Hi, we want a small folding quadcopter with a camera for the web shop, aimed at first-time flyers. Plan on 100,000 a year. Everything goes out by parcel, and on drones like this our returns come from things broken in the post, snapped propellers and people forcing the arms. So it has to travel folded with its propellers on, in an insert of 165 x 115 x 65 mm, and survive a 1 m drop in its carton. Folding and unfolding is by hand, no tools. Someone will push an open arm further than it goes, so 20 N at the end of any arm mustn't break it. A broken blade should be a five-minute job at home with one small screwdriver. Leave a place to clip on propeller guards; we'll design those later.

Ready to fly it should weigh no more than 120 g and hover for 12 minutes on a charge. It's for indoors and dry, calm days outside. If a propeller jams in a curtain, that motor must cut out by itself. Customers will buy spare batteries, so they need to swap one without tools and must not be able to put it in upside down. It has to charge from the 5 V micro-USB lead that we already pack.

For the picture: at least 720p looking ahead, live on the phone. The user should be able to aim that view anywhere from level to straight down before take-off, and also switch to a straight-down view while flying.

---

**1. What the brief comes to in newtons and watts**

I set a mass budget of 95 g. Adding up the pieces with the thinnest walls that mould well gives an estimate of 109 g, so I size for that: 27 g of lift per rotor to hover. The structure is sized for 0.45 N of thrust per hub. The hard load is the hand: 20 N at a pod 72 mm from its hinge is 1.4 N m. The parcel insert decides the layout.

**2. Arms on two levels**

The rotors stand at x ±82.5 in front and ±87.1 behind, 122 mm apart fore and aft. With arms about 70 mm long, front and rear arms want the same strip beside the body when folded. On one level they would have to lie side by side. A folded pod already reaches 43 mm from the centreline, and another 19 mm pod outside it makes 124 mm, against 115 allowed. So the front arms' underside is at z 26.2 and the rear arms' at 5.9. The rear arms swing forward 99° and the front arms swing back 112° above them.

The rear blades then set the packed size. Their forward tips reach 90 mm ahead of the rotors' centre and the battery grip 56 mm behind it: 146 mm long and 104 mm wide.

**3. Big slow blades on a motor that lies down**

Ideal hover power goes as one over the diameter. A directly driven 60 mm propeller would need 1.9 times the power of a 113 mm one, so I take 113 mm and gear down. The discs still clear each other by 9 mm.

A rear pod that held a 20 mm motor upright would reach past z 25.9 with its walls and gears, and would meet the front arm's knuckle when folded. So a 7 x 20 mm coreless motor lies in the arm, and a 9-tooth pinion drives a 45-tooth crown wheel, 5 to 1.

- Needed at full thrust: 3.8 mN m at 7,650 rpm.
- Given: the motor stalls at 2.1 mN m and runs free at 66,000 rpm. At 38,250 rpm it gives 2.1 x (1 - 38,250/66,000) = 0.88 mN m. Times 5, less 12 % losses, that is 3.9 mN m. On estimated figures that is a balance, not a margin, so torque and lift must be measured on a sample drive before the motor is settled.

The wheel lies above the pinion with its teeth down, so thrust and tooth force both push its hub against the upper bush. The 1.5 mm shaft runs in two oiled bronze bushes, 10.3 mm apart between centres.

**4. A hinge that takes a forced arm**

The stop is about 6.6 mm from the hinge, so 20 N at the pod becomes about 215 N there. A front hinge post held only at its top would see about 215 x 5.75 / 17.2 = 72 MPa; ABS yields near 42. So each post of the frame also stands 2 mm deep in a spigot of the lower shell, and a screw ties the two together. A steel pin would do as well, but adds four pieces.

The front arms have solid heels. The rear arms' cranked roots have 1.8 mm walls, because they take the load in torsion. A tenon ties the top of each rear stop into the frame, so that the shell's floor doesn't carry it alone.

An acetal leaf drops into grooves in the knuckle, open and folded, and holds with about 0.045 N m. The rotor's reaction is less than a tenth of that.

**5. Front legs that get out of the way**

The front pods stand 26 mm up, while the rear of the body rests on short fixed feet. Once the front arms are folded, fixed legs would stand in the path of the rear arms as these swing forward, so they turn up along the front arms. A sprung roller holds them; 0.07 N m over 23 mm means about 3 N at the foot folds one.

**6. Blades that give way**

Each polypropylene blade swings on a 2.6 mm pin between the hub and its plate. It yields to a knock, and rotation pulls it straight. One screw releases both blades.

**7. Two views without a tilt motor**

A motorised tilt would serve both views, but adds a drive in the most exposed spot. Instead the 720p camera tilts 90° by hand against squeezed O-rings, and a second, fixed camera looks down through the belly. The video board wakes one at a time.

**8. A pack that goes in one way**

An 800 mAh, 3.7 V cell holds 2.96 Wh. Its case slides in from the tail on a rail and latches. A rib on the lid needs a keyway in the opening, which an upturned pack misses. Full throttle takes 7.6 A (four motors at 1.7 A plus 0.8 A for electronics), and the contacts carry 15 A. The charging socket is in the pack's nose, so charging is done with the pack out.

**9. Wires and cut-out**

Two 0.7 mm leads per motor run inside the arm and pass close to the hinge axis, in a gap of about 2 mm under the knuckle, so folding hardly moves them. A shunt per motor lets the processor stop one that takes over 2.5 A for 0.3 s; stall is 4 A.

**Making it at 100,000 a year**

- Body, arms, covers, legs, hubs, camera and battery cases: injection-moulded ABS, walls mostly 0.9 to 1.1 mm, with draft and open undersides.
- Blades: PP. Detent leaves and crown wheels: acetal. Pinions: PA6. Lamp lenses and light strip: PC. All moulded.
- Rotor shafts: stainless wire, cut, end-formed and notched. Leg springs: coiled.
- Three FR4 boards, reflowed. Barometer foam: die-cut.
- Bought: motors and their pads, bushes, cameras, cell, contacts, plugs and sockets, switch, LEDs, O-rings, rollers, washers and 38 tapping screws in three sizes.

**Putting it together**

1. Screw the flight board to the frame, then the top cover with button, strip and foam, from below.
2. Turn it over. Drop in the fascia with its lamps, the contact block and the four leaves.
3. Drop the finished arms on their posts and plug in the motor leads.
4. Fit cameras and video board to the lower shell, plug in the 90 mm link, close the shell and drive four screws.
5. Fit hubs, blades and plates, then the battery.

For service, the same four screws free the lower shell, and any arm then lifts off and unplugs.

**Check against the brief**

- Folded, propellers on, 165 x 115 x 65 mm: met, 146 x 104 x 55.
- 1 m carton drop: to be tested.
- Folding by hand: met, but the legs go first, then the front arms with their blades laid along them, and the rear propellers must be set to one angle because their hubs pass beside the front hinges. A picture packed in the box shows the order and that angle.
- 20 N on an arm: to be tested. I estimate up to 37 MPa round the rear stop against 42 for ABS, with about 5° of overrun that springs back. The margin is thin, so the rear stop and the arm's root beside it need thicker sections, and the stress worked out again, before the moulds are cut.
- Blade change: met, one screw.
- Guards: met, a socket on each pod.
- 120 g: open. With the 800 mAh cell I estimate 109 g, which is over my 95 g budget, but the 12 minutes need the larger one. At 16 g for 0.8 Ah, 1.2 Ah makes it 117 g and 1.35 Ah the full 120 g; hovering at that weight takes 6.1 A x 0.2 h = 1.22 Ah, so the reserve can be a tenth at most. To be weighed.
- 12 minutes: missed on paper. Four motors at 1.2 A in hover plus 0.8 A for electronics is 5.6 A, and 0.8 Ah / 5.6 A is 8.6 minutes. Pulsed motors draw somewhat less from the cell, but even at 15 W its 2.96 Wh last only 11.8 minutes, with nothing in reserve. The model still has the 800 mAh cell and the bay for it. Before release the cell must grow to at least 1.2 Ah plus a reserve, with its bay, the 120 g and the lift on a low cell worked out again. That cell makes it 117 g, so a motor takes 1.2 A x 117 / 109 = 1.29 A, and 5.96 A x 0.2 h is 1.19 Ah. Then to be flown.
- Jam cut-out: provided for; to be tested with the firmware.
- Battery swap and keying: met. About 4 N on the latch frees the pack; upside down, its rib makes it 13.9 mm high, and the opening has 13.1 mm above its sill.
- Micro-USB charging: met, with the pack out.
- 720p and aim: met. Live picture on the phone and switching to the down view in flight: to be tested.

Other weak spots: with a low cell I estimate 33 g of lift per rotor, only 1.2 times the weight, and 1.1 times with the larger cell, so wind will push it about. Use indoors and on calm days outside therefore stays open until a stronger motor raises that lift. The rear blades pass 23 mm above the ground, so it needs a flat place to take off. I still have to ask you whether it must start from grass; if so, feet and legs must grow. The motors are vented, not sealed.

design.py (build123d, millimetres) builds the pieces and their assembly, and ends with product, the parts list, where each made piece names the folder of its shop programs. Its other words: bodies: what moves as one, the first standing still; joins: how the copies of a body hold; joints: a tree, each at 0 in the pose drawn; after: joints that move first; holds_by: the pair that keeps a setting, or hand, or load; lifted: off the floor for this move; stops: copies that meet at the end of a range; couples: gears, screws, belts and cables; followers: pushed along until they touch; springs: their two ends; cables: drawn only; order: each copy with the way it comes from, and how far; show: about six seconds of the product at work; comes_out: pulls right out; bends: pressed aside as the other moves; limbs: a latch, tab or flap that bends as part of its piece; yearly: how many are made in a year; spec: the ratings, loads, sizes and flows of such a product; drives: what moves each axis; tools: tool points with their payload; balances: it walks, flies, swims or balances. Part 1 of 3:

FILE: design.py
"""Folding camera quadcopter. The nose points to -y;"left" is the aircraft's own, at +x."""
import math
from functools import cache

from build123d import *


# ---------------------------------------------------------------- common sizes
WALL, TRIM_WALL, CASE_WALL = 0.9, 1.0, 1.1  # body and arms; canopy and trim; deck, covers and small cases
DRAFT = 0.75
RIB = 1.2  # at the root
EDGE_BLEND = 0.5
SIDES = (1, -1)
FAR = 150
GLUE_GAP, RUNNING = 0.15, 0.2  # on the diameter of a glued seat and of a moulded pivot
BODY_SCREW, BODY_PILOT, BODY_CLEAR = (1.7, 5), 1.35, 1.9
SMALL_SCREW, SMALL_PILOT, SMALL_CLEAR = (1.2, 4), 0.95, 1.4
HUB_SCREW = (1.2, 3.5)
BOSS_D, SMALL_WELL, BODY_WELL = 3.6, 2.55, 3.6

# ---------------------------------------------------------------- upper body
# Plans: height, y of the nose, then (x, y, radius) of the nose corner, shoulder, waist and tail corner.
NOSE_BOW = 60
FOOT_PLAN = (19, -64.3, (18.5, -62.7, 9), (27.7, -19, 12), (17.7, 0, 5), (15.8, 49.9, 5))
DOME_PLANS = [
    (39.0, -64.0, (18.2, -62.4, 9), (27.4, -19.0, 12), (17.4, 0.0, 5), (15.5, 49.6, 5)),
    (42.5, -63.7, (17.9, -62.1, 9), (27.2, -19.0, 12), (17.3, 0.0, 5), (15.4, 49.5, 5)),
    (46.0, -62.2, (17.2, -60.7, 8.7), (26.7, -19.1, 12), (17.1, 0.0, 5), (15.2, 49.1, 5)),
    (49.5, -58.9, (15.8, -57.6, 7.8), (25.6, -19.3, 12), (16.7, 0.1, 5), (14.7, 48.0, 5)),
    (52.5, -53.7, (13.6, -52.6, 6.5), (23.6, -19.6, 12), (15.9, 0.3, 5), (13.5, 45.9, 4.7)),
    (54.3, -49.2, (11.8, -48.3, 5.6), (21.5, -19.9, 12), (14.7, 0.6, 5), (12.0, 43.7, 4.4)),
    (55.7, -44.8, (10.2, -44.1, 5), (19.2, -20.2, 12), (13.2, 0.9, 5), (10.3, 41.5, 4)),
]
ROOF = [(-70, 50.9), (-45, 53.3), (-20, 54.9), (5, 55.3), (30, 54.4), (55, 52.0)]  # y, z on the centre line
ROOF_CROWN, ROOF_HALF = 2.5, 32
SEAM = [(-70, 43.3), (-16.5, 41.6, 8), (0.5, 49.7, 6), (46.2, 50.4, 3.5), (47.4, 45, 1.5), (60, 45)]  # cover on frame
SPLIT_Z, TAIL_SPLIT_Z = 32.3, 19.4
SPLIT = [(-70, SPLIT_Z), (16.5, SPLIT_Z), (19.5, 26), (21.5, 23.2), (24.5, 23.2), (25.3, TAIL_SPLIT_Z), (60, TAIL_SPLIT_Z)]  # frame on lower shell
RAIL_PLAN = [(20.4, -5.5), (20.4, 17), (19.4, 21, 2), (19.4, 27)]
BRACKET_PLAN = [(19.3, 25.5), (24, 31), (24, 42.7), (18.5, 46.8, 0.8), (18.5, 52.2, 4.8)]
BRACKET_TOP = 25.4
SOCKET_BACK, SOCKET_IN, SOCKET_FLOOR = -5.5, 17.8, 25.6
SOCKET_ROOF = [(-45, 39.3), (-21, 39.3), (-17.5, 40.5), (0, 40.5)]
DECK_WINDOW = [
    (3.6, -59.5, 2), (3.6, -51.8), (7.5, -51.8, 1.5), (7.5, -45), (12.5, -45, 1.5), (12.5, -36), (14.5, -33), (14.5, -26), (10.5, -23), (10.5, -15.4), (30, -15.4), (30, 0.2),
    (12.6, 0.2), (12.6, 4.8, 1), (11.2, 4.8), (11.2, 7.2), (12.6, 7.2, 1), (12.6, 36, 1), (3.2, 36), (3.2, 45, 2),
]
CORNER_WINDOW = [(10.8, -59.5, 1), (15.2, -57.5, 2), (18.2, -45.5, 1), (14.5, -45.5, 1), (14.5, -51, 1), (10.8, -52, 1)]
COVER_POSTS = [(7, -55.5, 45), (7.5, 40, 47.7)]  # x, y, z of the seat
COVER_LIPS = [(20, -40, 78.2), (13.85, 17, 92.1)]  # x, y, heading
BUTTON_Y, BUTTON_D, BUTTON_TOP, BUTTON_TRAVEL, BUTTON_SEAT = -20.3, 10, 54.9, 0.25, 52
BUTTON_LIFT = 0.35  # between its flange and the collar, so that it never holds the switch down
STRIP_Y, STRIP_W, STRIP_FLANGE = (-9, 33.5), 2.4, 0.8

# ---------------------------------------------------------------- lower shell
FLOOR_Z = 9.5
BELLY_PLANS = [(FLOOR_Z, (16.4, -37, 3), (16.4, 51, 5)), (11, (17.6, -38.2, 3), (17.7, 52.2, 6)), (SPLIT_Z + 1, (20.5, -38.6, 3), (20.5, 52.7, 6))]
CHIN_Z, TRAY_Z = 22, 28.3
CHIN_PLANS = [
    (CHIN_Z, (10.6, -44.9, 0.5), (11.4, -49, 0.5), (17.3, -49, 1), (18.6, -33, 1)),
    (TRAY_Z + 0.2, (9.6, -51, 0.5), (10.4, -53.2, 0.5), (19.4, -53.2, 1), (23.8, -33, 1)),
]
TRAY_PLANS = [(TRAY_Z, -63.2, (17.7, -61.7, 8.5), (23.8, -33.5, 1)), (TRAY_Z + 1.3, -64.0, (18.2, -62.4, 9), (24.4, -33.5, 1)), (SPLIT_Z + 1, -64.15, (18.35, -62.55, 9), (24.5, -33.5, 1))]
CHEEK_Z, SOCKET_TOP = 10.7, 24
FOOT, FOOT_ROUND = (11.8, 14.4, 27, 38.5), 4.5
VENT_X, VENT_Y, VENT_W = (3.4, 6.6, 9.8), [(-35, -25), (1, 11), (13, 23), (25, 35), (37, 47)], 2  # under the video board and the cell

# ---------------------------------------------------------------- nose
FASCIA_TOP, FASCIA_END = 40.4, -52.4
LAMP_X, LAMP_Z, LAMP_D, LAMP_FRONT, BEZEL_LENGTH = 16.2, 36.7, 6.8, -65.2, 2.2
BEZEL_SPIGOT, LENS_D, LED_HOLE, LED_SEAT = 4.95, 4.4, 3.1, 6.4  # the seat from the lamp's front
INLET_HALF, INLET_TOP = 9.3, 34.9
TONGUE_Y = (-62.9, -61.7)

# ---------------------------------------------------------------- camera
TILT_Y, TILT_Z, TILT_RANGE = -53.5, 16.8, 90
CASE_W, CASE_H, CASE_R, CASE_DEPTH, CASE_BACK = 20.8, 16.8, 2.6, 11.1, 8.2
WINDOW_W, WINDOW_H, BEZEL_T = 15, 10.4, 1.2
MODULE_W, MODULE_T, BARREL_D, BARREL_LENGTH = 10, 4, 9.4, 1.7  # module's base
PEG_D, BEZEL_PEGS = 1.6, [(6 * x, 6.15 * y) for x in SIDES for y in SIDES]
YOKE_IN, YOKE_OUT, YOKE_BOSS_D, YOKE_LOW, YOKE_BACK = 10.7, 17.2, 10.6, 12.5, -38.7
YOKE_SCREW, YOKE_NOTCH = (13.95, -42.2), (12, 19.8)  # the notch's half width and top
PIVOT_D, O_RING_CORD, O_RING_SQUEEZED = 2.8, 1.0, 0.8
RIBBON_HALF, RIBBON_FLOOR = 6.8, TILT_Z - 1.5
DOWN_CAMERA_Y, DOWN_CAMERA_W = -12, 8

# ---------------------------------------------------------------- arms: x along the arm from the rotor axis, z from the underside
FRONT_ROTOR, FRONT_HEADING, FRONT_HINGE, FRONT_FOLD = (82.5, -61.8, 26.2), -26.8, (21.5, -29), 111.8
REAR_ROTOR, REAR_HEADING, REAR_HINGE, REAR_FOLD = (87.1, 60.6, 5.9), 13.6, (19, 37.5), 99.4
ARM_HALF, ARM_RISE, ARM_DRAFT = 5.1, {"front": 2.2, "rear": 1.4}, {"front": 0.8, "rear": 3}
POD_R, POD_H = 9.4, 12.4
FRONT_KNEE, FRONT_ROOT_Z, FRONT_SKEW = -52.7, 12.7, 40
REAR_KNEE, REAR_ROOT_Z, REAR_SKEW, REAR_CRANK, REAR_STEP = -53.5, 13, -25, 38, (-54.7, -58.2, 5.1)
FRONT_HEEL = -64.5
# The open arm's stops lie 6.6 from its hinge: 20 N at the pod is 215 N there, 10 MPa on their faces and 12 MPa on the post's end.
HEEL_FILL, HEEL_STOP, HEEL_STOP_DEPTH = -61.8, (5.3, 7.7), 5  # the stop from and to, measured from the hinge
CRANK_STOP = (4.4, 8.8)  # along the rear arm's cranked root
TENON_X, TENON_Y, TENON_H, TENON_PLAY = 16.3, (42.6, 45.8), 2, 0.1  # on the rear stop's cheek: inboard face, front and back
TENON_PLAN = [(TENON_X, TENON_Y[0]), (17.8, TENON_Y[0]), (19.3, 44.5), (17.6, TENON_Y[1]), (TENON_X, TENON_Y[1])]
CRANK_WALL, CRANK_RUN_OUT = 1.8, (-64, -55)  # its walls and roof, and where they end below and above
KNUCKLE_R, POST_D, POST_DRAFT, WIRE_GAP = 4.6, 5.6, 0.8, 1.6
SPIGOT_D, LEDGE_D, LEDGE_T, POST_TIP, SPIGOT_FLOOR = 7.6, 10, 1.4, 2, 1.1
EAR_Y, EAR_D, EAR_H, EAR_RIM, STUD_D = 10.3, 4.4, 6.9, 0.6, 2.8
GUARD_PLAN, GUARD_H, GUARD_FLOOR, GUARD_SLOT = [(2.6, 8.95), (11.7, 5.4, 5), (12.8, 0, 10)], 7.3, 1.9, 2.6
VENT_D, VENT_FIRST, VENT_PITCH, VENT_ROW = 2.4, -12.2, 4.1, 2.1
ROOT_SCREW_X, COVER_END = -36.5, -45
TAB_END, TAB_HALF, COVER_RIB_TOP, COVER_VENTS = 9.5, 1.5, 3.7, (-11, -30.5, -41.5)
CAP_R, CAP_LIP_R, CAP_WELL_R, CAP_STEP_R, CAP_TOP, CAP_SEAM = 9.0, 8.3, 7, 4.4, 15.9, 0.4
CAP_SLOTS, POD_WINDOW = (60, 180, 300), (5.7, 3.6)  # the windows' radius and width
LEAF_LENGTH, LEAF_H, LEAF_T, LEAF_NOSE, LEAF_GAP = 23, 6.2, 1.25, 1.2, 0.3
DETENT, LEAF_PRELOAD = 0.4, 0.35  # 0.045 N m to leave a groove
FRONT_LEAF_Z, REAR_LEAF_Z = 28.5, 12.7
LEG_PIVOT, LEG_LEAN, LEG_W, LEG_BACK, LEG_THICK, LEG_EYE = (3.15, -3.3), 14, 6.5, -1.8, (5.9, 3.7), 3.25
LEG_FOLD = 90 - LEG_LEAN
LUG_T, LUG_GAP, LEG_BOSS_D, LEG_BOSS, WASHER = 1.1, 0.15, 4.8, 4.6, (1.5, 6, 0.3)
# A spring presses a roller into a groove in the leg's shoulder with 7 N: 0.07 N m, or 3 N at the foot, folds the leg.
ROLLER_D, ROLLER_LENGTH, ROLLER_Y, LEG_DETENT = 2, 3, -3.9, 0.45
SPRING_D, SPRING_WIRE, SPRING_COILS, SPRING_FREE, SPRING_FITTED = 2.4, 0.4, 6, 5.9, 4.6
ROLLER_R = LEG_EYE - LEG_DETENT + ROLLER_D / 2
ROLLER_Z = LEG_PIVOT[1] + ROLLER_R
SPRING_SEAT = ROLLER_Z + ROLLER_D / 2 + SPRING_FITTED

# ---------------------------------------------------------------- drive
MOTOR_D, MOTOR_LENGTH, MOTOR_FACE, MOTOR_Z, MOTOR_SHAFT = 7, 20, -9.2, 6.2, 0.8  # 720 coreless motor
MOTOR_PAD = (5, 2)  # squeezed to 1.6
MODULE, PINION_TEETH, CROWN_TEETH, PINION_SHIFT, BACKLASH, ROOT_GAP = 0.3, 9, 45, 0.25, 0.12, 0.15
PINION_X = (-8.4, -5.6)
CROWN_RING, CROWN_HUB_D, CROWN_HOLES = (6.6, 7.7), 3.2, (4.1, 3.4)
SHAFT_D, SHAFT_Z = 1.5, (1.6, 19.3)
NOTCH_Z, NOTCH_LENGTH, NOTCH_X = 17.3, 1.2, 0.45  # the flat for the hub's cross screw
BUSH_D, BUSH_H, BUSH_Z, BUSH_PROUD, END_FLOAT = 4, 2, (1.2, POD_H - WALL), 0.1, 0.25
TOWER_D, TOWER_TOP = 6, 14.4

# ---------------------------------------------------------------- propellers
HUB_TOP, HUB_LENGTH, HUB_W, PLATE_T, HUB_GAP = 24.5, 20, 8, 1.5, 2.5
NECK = [(6, 17.4), (4.6, 14.7)]  # diameter, lower end
CROSS_BOSS, PIN_RECESS = 3.7, 0.6
BLADE_PIVOT, BLADE_PIN_D, BLADE_EYE_R, BLADE_SWING = 6.2, 2.6, 3.6, (-97, 114)
# radius; y and z of the leading edge; y and z of the trailing edge; thickness; camber. z from the hub's top.
BLADE_ROWS = [
    (8.5, 4.4, -2.7, -4.6, -2.9, 1.6, 0.0), (11.5, 5.2, -2.1, -6.4, -4.6, 1.4, 0.2), (14.5, 6.2, -1.7, -8.4, -6.2, 1.25, 0.5),
    (18, 6.5, -1.6, -9.1, -6.9, 1.2, 0.7), (22, 6.3, -1.9, -8.7, -6.9, 1.15, 0.7), (28, 6.0, -2.35, -7.9, -6.75, 1.1, 0.65),
    (37, 5.6, -3.0, -6.8, -6.5, 1.0, 0.55), (47, 5.1, -3.75, -5.6, -6.25, 0.95, 0.45), (57, 4.6, -4.45, -4.4, -6.0, 0.9, 0.4),
]
BLADE_PLAN = [(8.7, 2.6), (15.6, 6.2, 7), (56.7, 4.1, 1.3), (55.7, -4.0, 1.3), (16.6, -8.9, 6), (10.4, -3.4), (8.7, -2.6)]
BLADE_SPINE = [(8.2, 2.9, 0.02, 0.02, 0.5), (11.5, 2.7, 0.05, 0.05, 1.1), (16.5, 1.3, 0.5, 0.3, 1.1), (18, 0.8, 0.6, 1.2, 0.4)]  # radius, half width, rise of the underside, drop of the top, edge
BLADE_EDGE = 0.5
ROTOR_ANGLES = {"front left": 55.1, "front right": 125.2, "rear left": 131.8, "rear right": 48.6}

# ---------------------------------------------------------------- battery and boards
CELL, CELL_PLAY = (25, 42, 8), 0.25  # pouch cell 802540 with its protection board on the end; it has 0.8 to swell
PACK_HALF, PACK_Y, PACK_Z, PACK_PLAY = 13.9, (-1, 50.2), (25.6, 38.2), 0.2
BAY_TOP, BAY_HALF = PACK_Z[1] + 0.3, PACK_HALF + PACK_PLAY + 0.1
LATCH_HALF, LATCH_T, LATCH_ROOT, LATCH_BARB, LATCH_RISE, LATCH_BEND = 7.5, 1.6, 34.5, 48.2, 1.2, 5  # 4 N on the tab frees the pack
GRIP_END, GRIP_T, GRIP_RIDGE = 56, 1.3, 0.8
KEY_X, KEY_H, KEY_Y = 6, 1.3, (0.5, 9)  # the rib that keeps an upturned pack out
RAIL_W, RAIL_END, RAIL_UNDER, GUIDE_Y = 1.3, 49.2, 23, (6, REAR_HINGE[1])
PIER_TOP, LEAD_SLOT = BRACKET_TOP, (9.4, 11, 20.5)  # the rear motor leads' slot: from, to, roof
CONTACT_W, CONTACT_H, CONTACT_Z, CONTACT_PITCH, CONTACT_PIN = 9, 4.4, 33.4, 3.5, 1.5
BULKHEAD_Y, BULKHEAD_HALF = (PACK_Y[0] - 2.3, PACK_Y[0] - 1), 7.1
SHELF_Z, SHELF_PLAN = CONTACT_Z + CONTACT_H / 2, [(17, -6.3), (17, -3.2), (BULKHEAD_HALF + 0.3, PACK_Y[0] - 0.03)]  # from wall to wall, over the contact block
FIN_X, FIN_Y, FIN_TIP = (-3.3, 0, 3.3), (3.65, 5.45), 31.7  # on the lid, between the pack socket and the tray's wall
CHARGE_Z, CHARGE_HALF, CHARGE_Y = 27.7, 12.2, (0.1, 5.5)
USB_W, USB_H, USB_LENGTH, USB_MOUTH = 7.5, 2.45, 5, -0.5  # USB micro-B socket
CHARGE_LAMP, CHARGE_PADS = (10, 1.8), [(-11.1, y) for y in (1.25, 2.8, 4.35)]
BOARD_T, BOARD_HOLE = 0.8, 1.6
FLIGHT_Z, FLIGHT_PLAN = 44.6, [(6.5, -46.8, 1), (8.2, -50.8, 1), (13, -50.8, 1.5), (16.2, -41, 2), (16.2, -5, 2)]
FLIGHT_HOLES = [(s * x, y) for x, y in ((10.5, -48.3), (14, -20.5)) for s in SIDES]
VIDEO_Z, VIDEO_HALF, VIDEO_Y = 15.6, 13.5, (-35, -6)
VIDEO_HOLES = [(11.5, -22), (-11.5, -22)]
MOTOR_SOCKETS = {"front left": (9.5, -27.5), "front right": (-9.5, -27.5), "rear left": (12.4, -9), "rear right": (-12.4, -9)}
LAMP_SOCKETS = [(3.5, -42), (-3.5, -42)]
LINK_SOCKET, VIDEO_SOCKET = (-5.5, -15), (11, -14.5)
SUPPLY_PADS = [(0.8, -11), (-2.7, -11)]
RIBBON_SOCKETS = [(0, -30.5), (0, -10.5)]  # upright, entered from above
AERIAL_PAD, VIDEO_AERIAL_PAD = (14.5, -39), (-11.5, -16.5)
BAROMETER = (-11.5, -38.5)
SOCKET_H, SOCKET_PITCH = 4.2, 1.25  # 1.25 mm wire-to-board socket
POWER_H, POWER_PITCH = 5, 2  # 2 mm wire-to-board socket
SWITCH_H, PLUNGER_H = 1.7, 0.8  # tact switch PTS810, 2.5 high
FOAM_W, FOAM_T = 6, 3


# ================================================================ sketches and features
def tan(angle):
    return math.tan(math.radians(angle))


def polar(r, angle, about=(0, 0)):
    return about[0] + r * math.cos(math.radians(angle)), about[1] + r * math.sin(math.radians(angle))


def anticlockwise(corners):
    area = sum(a[0] * b[1] - b[0] * a[1] for a, b in zip(corners, [*corners[1:], corners[0]]))
    return list(corners) if area > 0 else list(corners)[::-1]


def outline(corners):
    """A sketch through corners (x, y) or (x, y, radius)."""
    corners, turns = anticlockwise(corners), []
    for before, corner, after in zip([corners[-1], *corners], corners, [*corners[1:], corners[0]]):
        at = Vector(*corner[:2])
        back, on = (Vector(*before[:2]) - at).normalized(), (Vector(*after[:2]) - at).normalized()
        if len(corner) == 2:
            turns.append([at])
            continue
        half, r = math.acos(back.dot(on)) / 2, corner[2]
        turns.append([at + back * (r / math.tan(half)), at + (back + on).normalized() * (r / math.sin(half) - r), at + on * (r / math.tan(half))])
    edges = []
    for turn, following in zip(turns, [*turns[1:], turns[0]]):
        if len(turn) == 3:
            edges.append(Edge.make_three_point_arc(*turn))
        if (following[0] - turn[-1]).length > 1e-6:
            edges.append(Edge.make_line(turn[-1], following[0]))
    return Face(Wire(edges))


def disc(at, d):
    return Face(Wire.make_circle(d / 2, Plane((at[0], at[1], 0))))


def box(x0, x1, y0, y1, r=0):
    return [(x, y, r) if r else (x, y) for x, y in ((x0, y0), (x1, y0), (x1, y1), (x0, y1))]


def centred(w, h, r=0, at=(0, 0)):
    return box(at[0] - w / 2, at[0] + w / 2, at[1] - h / 2, at[1] + h / 2, r)


def flipped(corners, x=1, y=1):
    return [(x * c[0], y * c[1], *c[2:]) for c in corners]


def both_sides(half):
    """A plan from its half at +x."""
    return [*half, *flipped([c for c in half[::-1] if c[0]], x=-1)]


def turned(corners, angle, to=(0, 0)):
    c, s = polar(1, angle)
    return [(to[0] + p[0] * c - p[1] * s, to[1] + p[0] * s + p[1] * c, *p[2:]) for p in corners]


def inset(corners, by):
    """The same corners with each edge moved inward; by is one size, or one for each edge."""
    corners = anticlockwise(corners)
    by, out = by if isinstance(by, list) else [by] * len(corners), []
    normals = [Vector(a[1] - b[1], b[0] - a[0]).normalized() for a, b in zip(corners, [*corners[1:], corners[0]])]
    for k, corner in enumerate(corners):
        m, n, d, e = normals[k - 1], normals[k], by[k - 1], by[k]
        turn = m.X * n.Y - m.Y * n.X
        radius = [max(corner[2] - math.copysign(1, turn) * min(d, e), 0.2)] if len(corner) > 2 else []
        out.append((corner[0] + (d * n.Y - e * m.Y) / turn, corner[1] + (e * m.X - d * n.X) / turn, *radius))
    return out


def below(line, by=0):
    """All that lies under a side view's line, which may be moved down."""
    shape = inset([*line, (line[-1][0], -FAR), (line[0][0], -FAR)], by) if by else [*line, (line[-1][0], -FAR), (line[0][0], -FAR)]
    return shape


def pad(sketch, z0, z1, draft=0.0, mode=Mode.ADD, on=Plane.XY):
    """Extrudes a sketch from z0 to z1, narrowing by the draft as it goes."""
    sketch = outline(sketch) if isinstance(sketch, list) else sketch
    solid = extrude(sketch, abs(z1 - z0), taper=draft, mode=Mode.PRIVATE)
    add(on.location * Pos(0, 0, z0) * (solid if z1 > z0 else solid.mirror(Plane.XY)), mode=mode)


def cut(sketch, z0, z1, draft=0.0, on=Plane.XY):
    pad(sketch, z0, z1, draft, Mode.SUBTRACT, on)


def across(corners, mode, plane=Plane.YZ, half=FAR):
    """Extrudes a side view both ways."""
    extrude(plane * outline(corners), half, both=True, mode=mode)


def spin(corners, mode=Mode.ADD, on=Plane.XY):
    """Revolves a half section (radius, z) about z."""
    add(on.location * revolve(Plane.XZ * outline(corners), Axis.Z, mode=Mode.PRIVATE), mode=mode)


def stack(plans, mode=Mode.ADD, ruled=True):
    """Lofts through plans (z, corners)."""
    loft([Pos(0, 0, z) * outline(corners) for z, corners in plans], ruled=ruled, mode=mode)


def pilot(at, d, z0, z1, on=Plane.XY):
    """A screw's blind pilot hole from z0, with its lead-in."""
    way = math.copysign(1, z1 - z0)
    spin([(0, z0 - way), (d / 2 + 0.25, z0 - way), (d / 2 + 0.25, z0), (d / 2, z0 + 0.3 * way), (d / 2, z1), (0, z1)], Mode.SUBTRACT, Plane(on.location * Pos(at[0], at[1])))


def height(line, y):
    """The z of a side view's line at y."""
    a, b = next((a, b) for a, b in zip(line, line[1:]) if a[0] <= y <= b[0])
    return a[1] + (b[1] - a[1]) * (y - a[0]) / (b[0] - a[0])


def hollowed(plans, wall):
    """Plans moved inward so that a sloping wall keeps its thickness."""
    out = []
    for k, (z, corners) in enumerate(plans):
        (z0, low), (z1, high) = plans[max(k - 1, 0)], plans[min(k + 1, len(plans) - 1)]
        by = []
        for i, (a, b) in enumerate(zip(corners, [*corners[1:], corners[0]])):
            j, normal = (i + 1) % len(corners), Vector(a[1] - b[1], b[0] - a[0]).normalized()
            lean = sum(normal.dot(Vector(*high[n][:2]) - Vector(*low[n][:2])) for n in (i, j)) / 2 / (z1 - z0)
            by.append(wall * math.hypot(1, lean))
        out.append((z, inset(corners, by) if wall else corners))
    return out


# ================================================================ the skin
def body_plan(row):
    return row[0], both_sides([(0, row[1], NOSE_BOW), *row[2:]])


@cache
def dome(wall=0.0):
    with BuildPart() as part:
        stack(hollowed([body_plan(row) for row in DOME_PLANS], wall), ruled=False)
    return part.part


@cache
def upper_skin(wall=0.0):
    with BuildPart() as part:
        add(dome(wall))
        top = hollowed([body_plan(row) for row in DOME_PLANS], wall)[0]
        stack([(FOOT_PLAN[0], inset(body_plan(FOOT_PLAN)[1], wall)), top])
    return part.part


@cache
def under_roof(wall=0.0):
    """All under the canopy's crowned top, or that much lower."""
    sections = []
    for y, z in ROOF:
        edge, top = z - wall - ROOF_CROWN, z - wall
        arc = Edge.make_three_point_arc((ROOF_HALF, y, edge), (0, y, top), (-ROOF_HALF, y, edge))
        sections.append(Face(Wire([arc, *Wire.make_polygon([(-ROOF_HALF, y, edge), (-ROOF_HALF, y, 30), (ROOF_HALF, y, 30), (ROOF_HALF, y, edge)], close=False).edges()])))
    with BuildPart() as part:
        loft(sections)
    return part.part


@cache
def canopy(wall=0.0):
    with BuildPart() as part:
        add(dome(wall))
        add(under_roof(wall), mode=Mode.INTERSECT)
    return part.part


def belly_plans(wall):
    return [(z, both_sides(half)) for z, *half in BELLY_PLANS] if not wall else [
        (FLOOR_Z + wall, inset(both_sides(BELLY_PLANS[0][1:]), wall * 0.55)),
        (BELLY_PLANS[1][0] + wall / 2, inset(both_sides(BELLY_PLANS[1][1:]), [wall, 1.15 * wall] * 2)),
        (BELLY_PLANS[2][0], inset(both_sides(BELLY_PLANS[2][1:]), [wall, 1.15 * wall] * 2))]


@cache
def lower_skin(wall=0.0):
    """Belly, chin and the tray under the nose."""
    chin = hollowed([(z, both_sides(half)) for z, *half in CHIN_PLANS], 1.1 * wall)
    tray = [(z + wall * lift, inset(corners, wall)) for (z, corners), lift in zip(map(body_plan, TRAY_PLANS), (1, 0.5, 0))]
    with BuildPart() as part:
        stack(belly_plans(wall))
        stack(tray)
        if wall:
            with BuildPart():
                stack([*chin, (TRAY_Z + 2, inset(chin[1][1], -0.03))])
                cut(centred(FAR, FAR), 0, CHIN_Z + 1.15 * wall)
        else:
            stack(chin)
    return part.part


# ================================================================ where the arms stand
ARMS = {"front": (FRONT_ROTOR, FRONT_HEADING, FRONT_HINGE), "rear": (REAR_ROTOR, REAR_HEADING, REAR_HINGE)}


def on_body(end, corners):
    """Points of a left arm, in the body's plan."""
    return turned(corners, ARMS[end][1], ARMS[end][0])


def hinge_on_arm(end):
    rotor, heading, hinge = ARMS[end]
    return turned([(hinge[0] - rotor[0], hinge[1] - rotor[1])], -heading)[0]


def knuckle_z(end):
    """Lower and upper face of the knuckle, on the arm."""
    return (WIRE_GAP, FRONT_ROOT_Z) if end == "front" else (REAR_STEP[2] + WIRE_GAP, REAR_ROOT_Z)


def crank_side(s, along):
    """A point on the front (-1) or the back (1) of the rear arm's cranked root."""
    return turned([(along, s * (KNUCKLE_R - 0.3))], REAR_CRANK, hinge_on_arm("rear"))[0]


def arm_plan(end):
    hx, hy = hinge_on_arm(end)
    if end == "front":
        return [(0, -ARM_HALF), (0, ARM_HALF), (hx, ARM_HALF), (hx, hy), (FRONT_HEEL, -ARM_HALF, 1.2)]
    bends = [crank_side(s, (s * ARM_HALF - crank_side(s, 0)[1]) / math.sin(math.radians(REAR_CRANK))) for s in SIDES]
    return [(0, -ARM_HALF), (0, ARM_HALF), (*bends[0], 14), crank_side(1, 0), crank_side(-1, 0), (*bends[1], 8)]


def heel_stop(s, z, corners):
    """Corners (out from the hinge, back from the face) of the block that a front arm's heel meets; the face lies where the heel is at z."""
    hx, hy = hinge_on_arm("front")
    heading = FRONT_HEADING + math.degrees(math.atan2(-ARM_HALF - hy, FRONT_HEEL - hx))
    lean = (z - FRONT_ROTOR[2]) * tan(ARM_DRAFT["front"])
    return flipped(turned([(r, lean - back) for r, back in corners], heading, FRONT_HINGE), s)


def front_socket(s):
    """The opening for a front arm."""
    (x0, y0), (x1, y1) = on_body("front", [(FRONT_HEEL - 1.2, 0.01 - ARM_HALF), (-50, 0.01 - ARM_HALF)])
    return flipped([(SOCKET_IN, y0), (x0, y0), (x1, y1), (x1, SOCKET_BACK), (SOCKET_IN, SOCKET_BACK)], s)


def rear_socket(s):
    """The opening for a rear arm, at its top; its back edge is the stop."""
    edge = KNUCKLE_R - 0.22 - knuckle_z("rear")[0] * tan(ARM_DRAFT["rear"])
    near, far = on_body("rear", turned([(3, edge), (16, edge)], REAR_CRANK, hinge_on_arm("rear")))
    front = SPLIT[-2][0] - 0.2
    return flipped([(15.5, front), (far[0], front), far, near, (15.5, near[1])], s)


def leaf_x(end):
    return ARMS[end][2][0] - KNUCKLE_R - LEAF_GAP - LEAF_T / 2


def leaf_post_y(end):
    return [ARMS[end][2][1] - way * LEAF_LENGTH / 2 for way in SIDES]


def leaf_post_plan(end, s, y):
    """The rear corner is rounded, to clear the lower shell."""
    corners = centred(3.7, 2.6, at=(leaf_x(end) + 0.1, y))
    return flipped([(*c, 1.5) if k == 2 and y > REAR_HINGE[1] else c for k, c in enumerate(corners)], s)


def leaf_posts(end, top, low):
    """Two slotted posts hang from the frame for each detent leaf, which bears on their inboard side."""
    for s in SIDES:
        for y in leaf_post_y(end):
            pad(leaf_post_plan(end, s, y), top, low, 0.5)
        cut(centred(LEAF_T + 0.3, LEAF_LENGTH + 0.3, at=(s * (leaf_x(end) + 0.1), ARMS[end][2][1])), low, low + LEAF_H, 0.5)


# ================================================================ body
def strip_plan(more=0.0):
    return box(-STRIP_W / 2 - more, STRIP_W / 2 + more, STRIP_Y[0] - more, STRIP_Y[1] + more)


def make_top_cover():
    with BuildPart() as cover:
        add(canopy())
        with BuildPart(mode=Mode.SUBTRACT):
            add(dome(TRIM_WALL))
            add(under_roof(WALL), mode=Mode.INTERSECT)
        across(below(SEAM), Mode.SUBTRACT)
        with BuildPart():  # screw posts, the button's collar and the foam's post
            for x, y, z in COVER_POSTS:
                for s in SIDES:
                    pad(disc((s * x, y), STUD_D + 0.5), 56, z, DRAFT)
                    pilot((s * x, y), SMALL_PILOT, z, z + 3.8)
            pad(disc((0, BUTTON_Y), BUTTON_D + 2.8), 56, BUTTON_SEAT + BUTTON_LIFT)
            pad(disc(BAROMETER, FOAM_W - 0.6), 56, FLIGHT_Z + BOARD_T + FOAM_T, 0.5)
            cut(disc(BAROMETER, FOAM_W - 0.7 - 2 * WALL), FLIGHT_Z, 56, 0.5)
            add(canopy(TRIM_WALL / 2), mode=Mode.INTERSECT)
        cut(disc((0, BUTTON_Y), BUTTON_D + 0.55), BUTTON_SEAT - 1, 57, 1)
        cut(centred(1.4, 4, at=(0, BUTTON_Y + BUTTON_D / 2 + 1)), BUTTON_SEAT - 1, BUTTON_SEAT + BUTTON_LIFT + 1.1)  # keyway
        cut(strip_plan(0.05), 50, 57)
    return cover.part


def pack_opening():
    return inset(box(-PACK_HALF, PACK_HALF, 44, 60), -PACK_PLAY - 0.15)


def pier_window():
    """Cuts through the deck, down to the two piers that carry the rear leaves' front ends; the piers get a lead-in for the pack."""
    y = leaf_post_y("rear")[0]
    cut(centred(2 * BAY_HALF + 0.5, 3.8, at=(0, y)), 51, PIER_TOP, 0.5)
    across([(y - 0.2, PIER_TOP + 0.1), (y + 1.6, PIER_TOP + 0.1), (y + 1.6, PIER_TOP - 1.3)], Mode.SUBTRACT, half=BAY_HALF)


def shelf_window():
    """Cuts down to the contact block's shelf; its ends give the side walls their draft there."""
    plan, low, top = both_sides([*SHELF_PLAN[:2], (BULKHEAD_HALF + 1, PACK_Y[0] + 1)]), SHELF_Z + CASE_WALL, 51
    stack([(low, plan), (top, inset(plan, [(low - top) * tan(lean) for lean in (DRAFT, 3, 3, 3, DRAFT, 3)]))], Mode.SUBTRACT)


def tenon_seat(s):
    """An angle rib in the bracket's back corner, inboard of a rear stop's tenon and behind it."""
    x, y, front, rim = TENON_X - TENON_PLAY, TENON_Y[1] + TENON_PLAY, TENON_Y[0] + 0.6, BRACKET_PLAN[-1][0]
    return flipped([(x - CASE_WALL, front), (x, front), (x, y), (rim, y), (rim - 0.6, y + CASE_WALL), (x - CASE_WALL, y + CASE_WALL, 0.8)], s)


def make_frame():
    bracket = both_sides(BRACKET_PLAN)
    with BuildPart() as frame:
        add(upper_skin())
        across(below(SEAM), Mode.INTERSECT)
        with BuildPart() as shelf:
            pad(bracket, TAIL_SPLIT_Z, BRACKET_TOP, DRAFT)
            fillet(shelf.edges().group_by(Axis.Z)[-1], EDGE_BLEND)
        with BuildPart() as rail:  # on the lower shell's edge
            pad(both_sides(RAIL_PLAN), TAIL_SPLIT_Z, SPLIT_Z + 2, 0.5)
            across(below(SPLIT, -RIB - 0.1), Mode.INTERSECT)
            fillet(rail.edges().group_by(Axis.Z)[-1].filter_by(Axis.Y), EDGE_BLEND)
        with BuildPart(mode=Mode.SUBTRACT):
            add(upper_skin(WALL + 0.05))
            across(below(SEAM, CASE_WALL), Mode.INTERSECT)
        cut(inset(bracket, CASE_WALL), TAIL_SPLIT_Z - 1, BRACKET_TOP - TRIM_WALL, DRAFT)
        across(below(SPLIT), Mode.SUBTRACT)
        with BuildPart(mode=Mode.SUBTRACT):  # window in the deck
            pad(both_sides(DECK_WINDOW), 35, 55)
            add(upper_skin(WALL + 0.15), mode=Mode.INTERSECT)
        for s in SIDES:
            cut(flipped(CORNER_WINDOW, s), 35, 55)
        with BuildPart(mode=Mode.SUBTRACT):  # front arm sockets
            for s in SIDES:
                pad(inset(front_socket(s), -0.15), SOCKET_FLOOR, 45, 0.5)
            across(below(SOCKET_ROOF), Mode.INTERSECT)
        cut(box(-25, 25, -70, FASCIA_END + 0.1), 30, FASCIA_TOP, 0.5)
        cut(box(-6.2, 6.2, TONGUE_Y[0] + 0.5, TONGUE_Y[1] + 0.6), FASCIA_TOP, 45)  # slot for the fascia's tongue
        with BuildPart(mode=Mode.SUBTRACT):  # battery opening
            pad(pack_opening(), TAIL_SPLIT_Z + 2, BAY_TOP, 0.5)
            add(upper_skin(-0.1), mode=Mode.INTERSECT)
        cut(centred(RIB + 0.6, 6, at=(KEY_X, PACK_Y[1])), BAY_TOP - 1, BAY_TOP + KEY_H)  # keyway
        with BuildPart():  # a thicker deck round the front hinge posts
            for s in SIDES:
                pad(disc((s * FRONT_HINGE[0], FRONT_HINGE[1]), 2 * POST_D), height(SEAM, FRONT_HINGE[1]) - 0.6, SOCKET_ROOF[0][1] + 0.3, DRAFT)
                for depth, foot in ((HEEL_STOP_DEPTH, SPLIT_Z + 0.2), (HEEL_STOP_DEPTH + 3.5, FRONT_LEAF_Z + LEAF_H + 0.5)):  # the heel's upper stop
                    pad(heel_stop(s, 41.6, box(HEEL_STOP[0] - 0.1, HEEL_STOP[1] + 0.9 * (depth == HEEL_STOP_DEPTH), 0, depth)), 41.6, foot, ARM_DRAFT["front"])
            add(upper_skin(WALL / 2), mode=Mode.INTERSECT)
        for s in SIDES:  # hinge posts
            for end, top in (("front", height(SEAM, FRONT_HINGE[1])), ("rear", BRACKET_TOP)):
                low, high = (ARMS[end][0][2] + z for z in knuckle_z(end))
                at, low, high = (s * ARMS[end][2][0], ARMS[end][2][1]), low - 0.15, high + 0.2
                r0, r1 = POST_D / 2, POST_D / 2 + (high - low) * tan(POST_DRAFT)
                tip = low - POST_TIP
                spin([(0, tip), (r0 - 0.3, tip), (r0 - 0.02, tip + 0.3), (r0, low), (r1, high), (r1 + 0.3, high), (r1 + 0.5, top - 0.5), (0, top - 0.5)], on=Plane((*at, 0)))
                pilot(at, BODY_PILOT, tip, tip + 4.6)
                if end == "front":
                    cut(disc(at, POST_D - 2 * WALL), top + 1, tip + 5.6, 0.5)
        for x, y, z in COVER_POSTS:  # seats for the cover's posts: towers in front, cups behind
            deck = height(SEAM, y)
            for s in SIDES:
                if z > deck:
                    pad(disc((s * x, y), SMALL_WELL + 2.5), deck - 0.5, z, DRAFT)
                    cut(disc((s * x, y), SMALL_WELL + 0.1), deck - 2, z - TRIM_WALL, DRAFT)
                else:
                    pad(disc((s * x, y), STUD_D + 3.1), deck - 0.5, z - TRIM_WALL, DRAFT)
                    cut(disc((s * x, y), STUD_D + 0.8), z + 5, z, DRAFT)
                cut(disc((s * x, y), SMALL_CLEAR), z - 2, z)
        for x, y, heading in COVER_LIPS:
            for s in SIDES:
                pad(flipped(turned(centred(10, RIB), heading, (x, y)), s), height(SEAM, y) - 0.6, height(SEAM, y) + 1)
        for at in FLIGHT_HOLES:  # board bosses
            for z in (FLIGHT_Z, FLIGHT_Z - 5):
                pad(disc(at, BOSS_D + 0.1), height(SEAM, at[1]) - 0.5, z, 1)
            pilot(at, SMALL_PILOT, FLIGHT_Z, FLIGHT_Z - 4)
        leaf_posts("front", 41.6, FRONT_LEAF_Z)
        leaf_posts("rear", PIER_TOP, REAR_LEAF_Z)
        for s in SIDES:  # seats that hold the tops of the rear stops
            pad(tenon_seat(s), BRACKET_TOP - TRIM_WALL / 2, TAIL_SPLIT_Z + 0.2, 0.5)
        pier, tail = leaf_post_y("rear")
        for s in SIDES:  # webs that hang the rear posts on wall and tail, and forks for the motor leads
            pad(flipped(box(leaf_x("rear") - 1.2, leaf_x("rear") + 0.8, tail, BRACKET_PLAN[-1][1] - 0.7), s), PIER_TOP, TAIL_SPLIT_Z + 0.2, 0.5)
            pad(flipped(box(LEAD_SLOT[0] - 1.1, leaf_x("rear") - 1.2, pier - RIB / 2, pier + RIB / 2), s), PIER_TOP, LEAD_SLOT[2] - 3, 0.5)
            cut(flipped(box(*LEAD_SLOT[:2], pier - 1, pier + 1), s), LEAD_SLOT[2] - 3, LEAD_SLOT[2], 0.5)
        with BuildPart():
            for s in SIDES:
                pad(flipped(box(leaf_x("rear"), 19, pier - 1.55, pier + 1.55), s), 50.5, TAIL_SPLIT_Z + 0.2, 0.5)
            across(below(SEAM), Mode.INTERSECT)
            add(upper_skin(WALL / 2), mode=Mode.INTERSECT)
        pier_window()
        with BuildPart():  # the sockets' back walls
            for s in SIDES:
                pad(flipped(box(SOCKET_IN - 1, SOCKET_IN + 0.45, FRONT_HINGE[1] + LEAF_LENGTH / 2 + 0.6, -1), s), 50, SOCKET_FLOOR + 1, 0.5)
            across(below(SEAM), Mode.INTERSECT)
            add(upper_skin(WALL / 2), mode=Mode.INTERSECT)
        with BuildPart():  # battery guides
            for y, foot in zip(GUIDE_Y, (SPLIT_Z, BRACKET_TOP - 0.5)):
                for s in SIDES:
                    pad(flipped(box(11.5, 19, y - 0.65, y + 0.65), s), 49.5, foot, 0.5)
            for s in SIDES:
                pad(flipped(box(leaf_x("rear") - 2, 19, tail - 1.6, 52), s), 44.5, BAY_TOP)
            cut(box(-BAY_HALF, BAY_HALF, 0, 60), FOOT_PLAN[0], BAY_TOP, 0.5)
            for y in GUIDE_Y:  # lead-ins
                across([(y - 0.4, BAY_TOP - 0.1), (y + 1, BAY_TOP - 0.1), (y + 1, BAY_TOP + 1.4)], Mode.SUBTRACT, half=PACK_HALF + 0.1)
            add(upper_skin(WALL / 2), mode=Mode.INTERSECT)
        pad(both_sides(SHELF_PLAN), SHELF_Z + CASE_WALL, SHELF_Z, 0.5)  # a shelf takes the pack's push and pull to both side walls
        shelf_window()
        slot, rib, nose = CONTACT_W / 2 + 0.05, BULKHEAD_HALF - RIB, PACK_Y[0] - 0.2
        for s in SIDES:  # ribbed cheeks under it stand between the contact block's flanges, and lugs on it stop the pack's nose
            cheek = [(slot, BULKHEAD_Y[0]), (BULKHEAD_HALF, BULKHEAD_Y[0]), (BULKHEAD_HALF, nose), (rib, nose), (rib, BULKHEAD_Y[1], 0.3), (slot, BULKHEAD_Y[1])]
            pad(flipped(cheek, s), SHELF_Z, SHELF_Z - CONTACT_H, 0.5)
            pad(flipped(box(rib, BULKHEAD_HALF, BULKHEAD_Y[0] + 0.6, SHELF_PLAN[-1][1]), s), SHELF_Z + CASE_WALL, LID_Z + 0.7, 0.5)
    return frame.part


def cheek_plan(s):
    """Under the bracket; its back corner reaches to the end of the rear arm's stop."""
    corner = on_body("rear", [crank_side(1, CRANK_STOP[1])])[0]
    return flipped([(15, 22), (17.4, 22), *BRACKET_PLAN[1:3], (corner[0] + 0.8, corner[1] - 0.5), (16.5, 49.6), (15, 49.6)], s)


def rail_arches():
    """Cuts the middle row of vents, which go on up as arches in the battery's rail."""
    for row in VENT_Y[1:]:
        cut(box(-VENT_W / 2, VENT_W / 2, *row, 0.3), FLOOR_Z - 1, RAIL_UNDER, 1)

def make_lower_shell():
    with BuildPart() as shell:
        add(lower_skin())
        for s in SIDES:
            pad(cheek_plan(s), SOCKET_TOP, FLOOR_Z, 0.5)
        add(lower_skin(WALL), mode=Mode.SUBTRACT)
        across(below(SPLIT), Mode.INTERSECT)
        for s in SIDES:
            cut(front_socket(s), SPLIT_Z + 0.5, SOCKET_FLOOR, 0.5)
            cut(rear_socket(s), SOCKET_TOP, CHEEK_Z, 0.5)
        for s in SIDES:  # a tenon with a lead-in ties the top of each rear stop into the frame, so that the floor doesn't bend
            tenon, foot, top = flipped(TENON_PLAN, s), FLOOR_Z + WALL - 0.1, TAIL_SPLIT_Z + TENON_H
            stack([(foot, inset(tenon, (foot - top) * tan(0.55))), (top - 0.4, tenon), (top, inset(tenon, 0.4))])
        with BuildPart():
            for s in SIDES:
                pad(flipped(box(*FOOT, 0.8), s), FLOOR_Z + 0.5, 0, 1.5)
            across([(0, -0.05), (FOOT[3] - 0.6, -0.05, FOOT_ROUND), (FOOT[3] + 0.4, FLOOR_Z + 1), (0, FLOOR_Z + 1)], Mode.INTERSECT)
        with BuildPart():  # ledges under the front knuckles
            for s in SIDES:
                pad(disc((s * FRONT_HINGE[0], FRONT_HINGE[1]), LEDGE_D), SOCKET_FLOOR, SOCKET_FLOOR - LEDGE_T)
                pad(heel_stop(s, SOCKET_FLOOR, box(0, HEEL_STOP[1] - 0.1, -0.1, 4)), SOCKET_FLOOR, SOCKET_FLOOR - LEDGE_T)
            add(lower_skin(WALL / 2), mode=Mode.SUBTRACT)
        with BuildPart():  # ribs under their spigots
            for s in SIDES:
                pad(disc((s * FRONT_HINGE[0], FRONT_HINGE[1]), SPIGOT_D + 0.4), SOCKET_FLOOR - 12, SOCKET_FLOOR, DRAFT)
            add(lower_skin(WALL / 3), mode=Mode.INTERSECT)
        with BuildPart():  # ribs that keep the front leaves in; the foremost also back the heels' lower stops
            for s in SIDES:
                y = FRONT_HINGE[1] + 6.5
                pad(flipped(box(leaf_x("front") - 1, 21, y - 0.7, y + 0.7), s), FLOOR_Z, FRONT_LEAF_Z - 0.2, 0.5)
                cut(inset(front_socket(s), -0.2), SPLIT_Z, SOCKET_FLOOR - 0.3, 0.5)
                pad(heel_stop(s, SOCKET_FLOOR, box(HEEL_STOP[0] + 0.6, HEEL_STOP[0] + 1.9, 1, HEEL_STOP_DEPTH + 2.5)), FLOOR_Z, FRONT_LEAF_Z - 0.2, 0.5)
                pad(heel_stop(s, SOCKET_FLOOR, box(HEEL_STOP[0] - 0.15, HEEL_STOP[1] + 1.5, 0.1, HEEL_STOP_DEPTH + 0.1)), FLOOR_Z, SOCKET_FLOOR - 0.2, 0.5)
            add(lower_skin(WALL / 2), mode=Mode.INTERSECT)
        for s in SIDES:
            pad(heel_stop(s, FRONT_ROTOR[2] + 2 * WIRE_GAP, box(*HEEL_STOP, 0, HEEL_STOP_DEPTH - 0.15)), SOCKET_FLOOR - 0.5, SPLIT_Z, 0.5)
            for way in SIDES:  # ribs that keep the rear leaves in
                pad(centred(2.4, RIB, at=(s * leaf_x("rear"), REAR_HINGE[1] + 7.5 * way)), FLOOR_Z + 0.5, REAR_LEAF_Z - 0.2)
        for s in SIDES:  # spigots with seats for the posts' tips, and screw wells
            for end, floor in (("front", SOCKET_FLOOR), ("rear", CHEEK_Z)):
                at, top = (s * ARMS[end][2][0], ARMS[end][2][1]), ARMS[end][0][2] + knuckle_z(end)[0] - 0.15
                seat = top - POST_TIP - SPIGOT_FLOOR
                pad(disc(at, SPIGOT_D), min(floor - 0.5, seat + 0.2), top)
                if end == "rear":
                    pad(disc(at, BODY_WELL + 2 * WALL), floor - 0.5, seat - 0.8)
                pilot(at, POST_D + GLUE_GAP, top, top - POST_TIP)
                cut(disc(at, BODY_WELL), floor - 2.5, seat)
                cut(disc(at, BODY_CLEAR), floor - 2, top)
        with BuildPart():  # the battery's rail runs the whole way, from its lead-in to its end stop
            pad(box(-RAIL_W / 2, RAIL_W / 2, BULKHEAD_Y[0] + 0.5, RAIL_END), FLOOR_Z + 0.5, PACK_Z[0] + 2, 0.5)
            across([(PACK_Y[0] + 0.09, PACK_Z[0] - 0.05), (RAIL_END - 2, PACK_Z[0] - 0.05), (RAIL_END, PACK_Z[0] - 1.5), (RAIL_END, 30), (PACK_Y[0], 30)], Mode.SUBTRACT)
        rail_arches()
        pad(box(-1.8, 1.8, BULKHEAD_Y[0], BULKHEAD_Y[1]), FLOOR_Z + 0.5, CONTACT_Z - CONTACT_H / 2, 0.5)
        for at in VIDEO_HOLES:
            pad(disc(at, BOSS_D), FLOOR_Z + 0.5, VIDEO_Z, DRAFT)
            pilot(at, SMALL_PILOT, VIDEO_Z, VIDEO_Z - 4.2)
        for s in SIDES:  # rests under the video board's rear corners and its front ribbon socket
            pad(centred(3, RIB, at=(s * (VIDEO_HALF - 1), VIDEO_Y[1] - 2)), FLOOR_Z + 0.5, VIDEO_Z, 0.5)
            pad(centred(RIB - 0.02, 3, at=(s * sum(VENT_X[:2]) / 2, RIBBON_SOCKETS[0][1])), FLOOR_Z + 0.5, VIDEO_Z, 0.5)
        pad(centred(DOWN_CAMERA_W + 2.2, DOWN_CAMERA_W + 2.2, 1, (0, DOWN_CAMERA_Y)), FLOOR_Z + 0.5, FLOOR_Z + 2.6)  # lower camera's pocket
        cut(centred(DOWN_CAMERA_W + 0.2, DOWN_CAMERA_W + 0.2, at=(0, DOWN_CAMERA_Y)), FLOOR_Z + WALL, FLOOR_Z + 3)
        cut(disc((0, DOWN_CAMERA_Y), 5.2), FLOOR_Z - 1, FLOOR_Z + 2)
        for x in (s * x for x in VENT_X for s in SIDES):
            for row in VENT_Y:
                cut(box(x - VENT_W / 2, x + VENT_W / 2, *row, 0.6), FLOOR_Z - 1, FLOOR_Z + WALL + 0.1)
        for s in SIDES:  # more beside the lower camera, and air inlets under the nose
            for x in VENT_X[1:]:
                cut(centred(VENT_W, 12, 0.6, (s * (x + 0.6), DOWN_CAMERA_Y)), FLOOR_Z - 1, FLOOR_Z + WALL + 0.1)
            cut(centred(4.5, VENT_W, 0.6, (s * 7.2, -59)), TRAY_Z - 0.5, TRAY_Z + WALL + 0.1)
        for x in (0, *(s * x for x in VENT_X[:2] for s in SIDES)):
            cut(centred(VENT_W, 5, 0.6, (x, VENT_Y[0][1] + 4)), FLOOR_Z - 1, FLOOR_Z + WALL + 0.1)
        cut(box(-VENT_W / 2, VENT_W / 2, *VENT_Y[0], 0.6), FLOOR_Z - 1, FLOOR_Z + WALL + 0.1)
        for s in SIDES:  # bosses for the camera bracket
            pad(disc((s * YOKE_SCREW[0], YOKE_SCREW[1]), STUD_D + 0.4), CHIN_Z + 0.5, CHIN_Z + 4.6, DRAFT)
            pilot((s * YOKE_SCREW[0], YOKE_SCREW[1]), SMALL_PILOT, CHIN_Z, CHIN_Z + 3.6)
        cut(box(-RIBBON_HALF, RIBBON_HALF, -45.6, -42.6), CHIN_Z - 1, CHIN_Z + 4)  # ribbon slot
        for s in SIDES:  # the camera's level stops, and ribs behind the fascia's tongues
            pad(centred(1.4, 2.4, at=(s * 3, -57)), TRAY_Z + 0.5, TILT_Z + CASE_H / 2 - 0.05, DRAFT)
            pad(centred(RIB, 2.4, at=(s * 10.9, TONGUE_Y[1] + 2.4)), TRAY_Z + 0.5, SPLIT_Z - 0.2)
    return shell.part


def lamp_plane(s):
    """z runs back along a lamp's axis from its front."""
    return Plane((s * LAMP_X, LAMP_FRONT, LAMP_Z), x_dir=(1, 0, 0), z_dir=(0, 1, 0))


def inlet_ramp(by, mode):
    """All behind the air inlet's sloping floor, or that much further back."""
    plan = body_plan(DOME_PLANS[0])[1]
    stack([(SPLIT_Z - 0.3, inset(plan, 1.2 + by)), (INLET_TOP + by, inset(plan, 0.1 + 0.7 * by))], mode)


def make_fascia():
    low, top, lean = SPLIT_Z + 0.05, FASCIA_TOP - 0.05, 13 * tan(0.6)
    with BuildPart() as fascia:
        add(upper_skin())
        for s in SIDES:
            pad(disc((0, 0), LAMP_D + 0.25), 13, BEZEL_LENGTH, 0.6, on=lamp_plane(s))
        add(upper_skin(TRIM_WALL), mode=Mode.SUBTRACT)
        with BuildPart():  # the wall behind the inlet
            pad(box(-INLET_HALF - TRIM_WALL, INLET_HALF + TRIM_WALL, -66, -58), SPLIT_Z, INLET_TOP + TRIM_WALL)
            add(upper_skin(TRIM_WALL / 2), mode=Mode.INTERSECT)
            inlet_ramp(1.1, Mode.SUBTRACT)
        with BuildPart(mode=Mode.SUBTRACT):
            pad(box(-INLET_HALF, INLET_HALF, -66, -58), SPLIT_Z, INLET_TOP)
            inlet_ramp(0, Mode.SUBTRACT)
            pad(box(-INLET_HALF, INLET_HALF, -66, -58), SPLIT_Z, SPLIT_Z + 0.5)
        across([(FASCIA_END - 0.05, low), (FASCIA_END - 0.05, top), (FASCIA_END - 13, top - lean), (FASCIA_END - 13, low + lean)], Mode.INTERSECT)
        for s in SIDES:  # LED seats
            pad(disc((0, 0), LAMP_D - 0.3), BEZEL_LENGTH + 0.2, LED_SEAT, DRAFT, on=lamp_plane(s))
            cut(disc((0, 0), LAMP_D + 0.1), BEZEL_LENGTH, 0, on=lamp_plane(s))
            cut(disc((0, 0), BEZEL_SPIGOT), 0, BEZEL_LENGTH + 1.8, on=lamp_plane(s))
            cut(disc((0, 0), LED_HOLE), 0, LED_SEAT, on=lamp_plane(s))
            cut(disc((0, 0), 4.1), 14, LED_SEAT, 0.5, on=lamp_plane(s))
            pad(flipped(box(9.7, 12.1, TONGUE_Y[0] + 1.1, TONGUE_Y[1] + 1.1), s), SPLIT_Z - 1.8, SPLIT_Z + 1.5)  # tongues
            pad(flipped(box(9.7, 12.1, TONGUE_Y[0] + 0.2, TONGUE_Y[1] + 1.1), s), SPLIT_Z + 0.2, SPLIT_Z + 1.5)
        pad(box(-6, 6, TONGUE_Y[0] + 0.55, TONGUE_Y[1] + 0.55), FASCIA_TOP - 1.5, 42.6)
        pad(box(-6, 6, TONGUE_Y[0] - 0.3, TONGUE_Y[1] + 0.55), FASCIA_TOP - 1.5, FASCIA_TOP - 0.2)
    return fascia.part


def make_lamp_bezel():
    r, spigot = LAMP_D / 2, (BEZEL_SPIGOT - GLUE_GAP) / 2
    with BuildPart() as bezel:
        spin([(LENS_D / 2, 0), (r - 0.7, 0), (r, 0.8), (r, BEZEL_LENGTH), (spigot, BEZEL_LENGTH), (spigot, BEZEL_LENGTH + 1.3), (spigot - 0.2, BEZEL_LENGTH + 1.6),
              (LED_HOLE / 2, BEZEL_LENGTH + 1.6), (LED_HOLE / 2, 1.3), (LENS_D / 2, 1.3)])
    return bezel.part


def make_lamp_lens():
    r = (LENS_D - GLUE_GAP) / 2
    with BuildPart() as lens:
        with BuildSketch(Plane.XZ):
            with BuildLine():
                Polyline((r, 0.3), (r, 1.1), (r - 0.2, 1.3), (0, 1.3), (0, -0.4))
                TangentArc((0, -0.4), (r, 0.3), tangent=(1, 0))
            make_face()
        revolve(axis=Axis.Z)
    return lens.part


SWITCH_TOP = FLIGHT_Z + BOARD_T + SWITCH_H + PLUNGER_H


def make_button():
    r = BUTTON_D / 2
    with BuildPart() as button:
        spin([(0, BUTTON_TOP), (r - 0.1, BUTTON_TOP, 0.3), (r, BUTTON_SEAT), (r + 1.2, BUTTON_SEAT), (r + 1.2, BUTTON_SEAT - CASE_WALL), (r - CASE_WALL, BUTTON_SEAT - CASE_WALL),
              (r - CASE_WALL - 0.1, BUTTON_TOP - 1.3), (1.3, BUTTON_TOP - 1.3), (1.15, SWITCH_TOP), (0, SWITCH_TOP)])  # flange and stem
        pad(centred(1.1, 1.6, at=(0, r + 0.3)), BUTTON_SEAT - 0.5, BUTTON_SEAT + 1)  # key
        with BuildSketch(Plane.XY.offset(BUTTON_TOP)):  # the finger's ring and bar
            Circle(3.2)
            Circle(2.4, mode=Mode.SUBTRACT)
            with Locations((0, -3)):
                Rectangle(2.6, 3, mode=Mode.SUBTRACT)
            with Locations((0, -1.6)):
                SlotOverall(4, 0.8, rotation=90)
        extrude(amount=-0.3, mode=Mode.SUBTRACT)
    return button.part


def make_light_strip():
    with BuildPart() as strip:
        pad(strip_plan(STRIP_FLANGE), 50, 57)  # flange
        add(under_roof(WALL + 0.05), mode=Mode.INTERSECT)
        pad(strip_plan(), 50, 57)
        add(under_roof(0.02), mode=Mode.INTERSECT)
        add(under_roof(WALL + 1.1), mode=Mode.SUBTRACT)
    return strip.part


def make_detent_leaf():
    """Lies along x, with its nose up; the nose's sloping ends let the knuckle slide past it"""
    nose, end = LEAF_T / 2 + LEAF_GAP + DETENT + LEAF_PRELOAD - LEAF_NOSE, LEAF_H / 2
    with BuildPart() as leaf:
        spin([(0, -end), (LEAF_NOSE - 0.6, -end), (LEAF_NOSE, 0.8 - end), (LEAF_NOSE, end - 0.8), (LEAF_NOSE - 0.6, end), (0, end)], on=Plane((0, 0, nose), x_dir=(0, 0, -1), z_dir=(0, 1, 0)))
        split(bisect_by=Plane.XY)
        pad(centred(LEAF_LENGTH, LEAF_H), -LEAF_T / 2, LEAF_T / 2)
    return leaf.part


# ================================================================ camera: z runs back along its line of sight, from the tilt axis
def case_plan(by=0.0):
    return inset(centred(CASE_W, CASE_H, CASE_R), by)


def make_camera_case():
    with BuildPart() as case:
        pad(case_plan(), 0, -CASE_DEPTH, 0.5)
        cut(case_plan(CASE_WALL), 0, CASE_WALL - CASE_DEPTH, 0.5)
        for s in SIDES:  # ribs beside the module
            pad(centred(CASE_WALL, 7, at=(s * (MODULE_W + RUNNING + CASE_WALL) / 2, 0)), 0.5 - CASE_DEPTH, 3.5 - CASE_DEPTH)
        cut(disc((0, 0), BARREL_D + RUNNING), -CASE_DEPTH, CASE_WALL - CASE_DEPTH)
        for at in BEZEL_PEGS:
            cut(disc(at, PEG_D + GLUE_GAP), -CASE_DEPTH, CASE_WALL - CASE_DEPTH)
        extrude(Plane.YZ * disc((0, 0), PIVOT_D + RUNNING), CASE_W, both=True, mode=Mode.SUBTRACT)
    return case.part


def make_camera_back():
    with BuildPart() as back:
        pad(case_plan(), 0, CASE_BACK + 1, 0.5)
        extrude(Plane.YZ * disc((0, -0.1), CASE_H - 0.05), CASE_W, both=True, mode=Mode.INTERSECT)
        with BuildPart(mode=Mode.SUBTRACT):
            pad(case_plan(CASE_WALL), 0, CASE_BACK, 0.5)
            extrude(Plane.YZ * disc((0, -0.1), CASE_H - 0.05 - 2 * CASE_WALL), CASE_W, both=True, mode=Mode.INTERSECT)
        for s in SIDES:  # lips that locate it
            for y in (-3.4, 3.4):
                with BuildPart():
                    pad(centred(RIB + 0.1, 2.6, at=(s * (CASE_W / 2 - CASE_WALL - RIB / 2 - 0.13), y)), 8, -1.5, 0.5)
                    pad(centred(CASE_WALL + 0.3, 2.4, at=(s * (CASE_W / 2 - CASE_WALL - 0.15), y)), 0, 8)
                    extrude(Plane.YZ * disc((0, -0.1), CASE_H - CASE_WALL), CASE_W, both=True, mode=Mode.INTERSECT)
        cut(centred(2 * RIBBON_HALF, 1.4), 4, 10)  # ribbon slot
        extrude(Plane.YZ * disc((0, 0), PIVOT_D + RUNNING), CASE_W, both=True, mode=Mode.SUBTRACT)
    return back.part
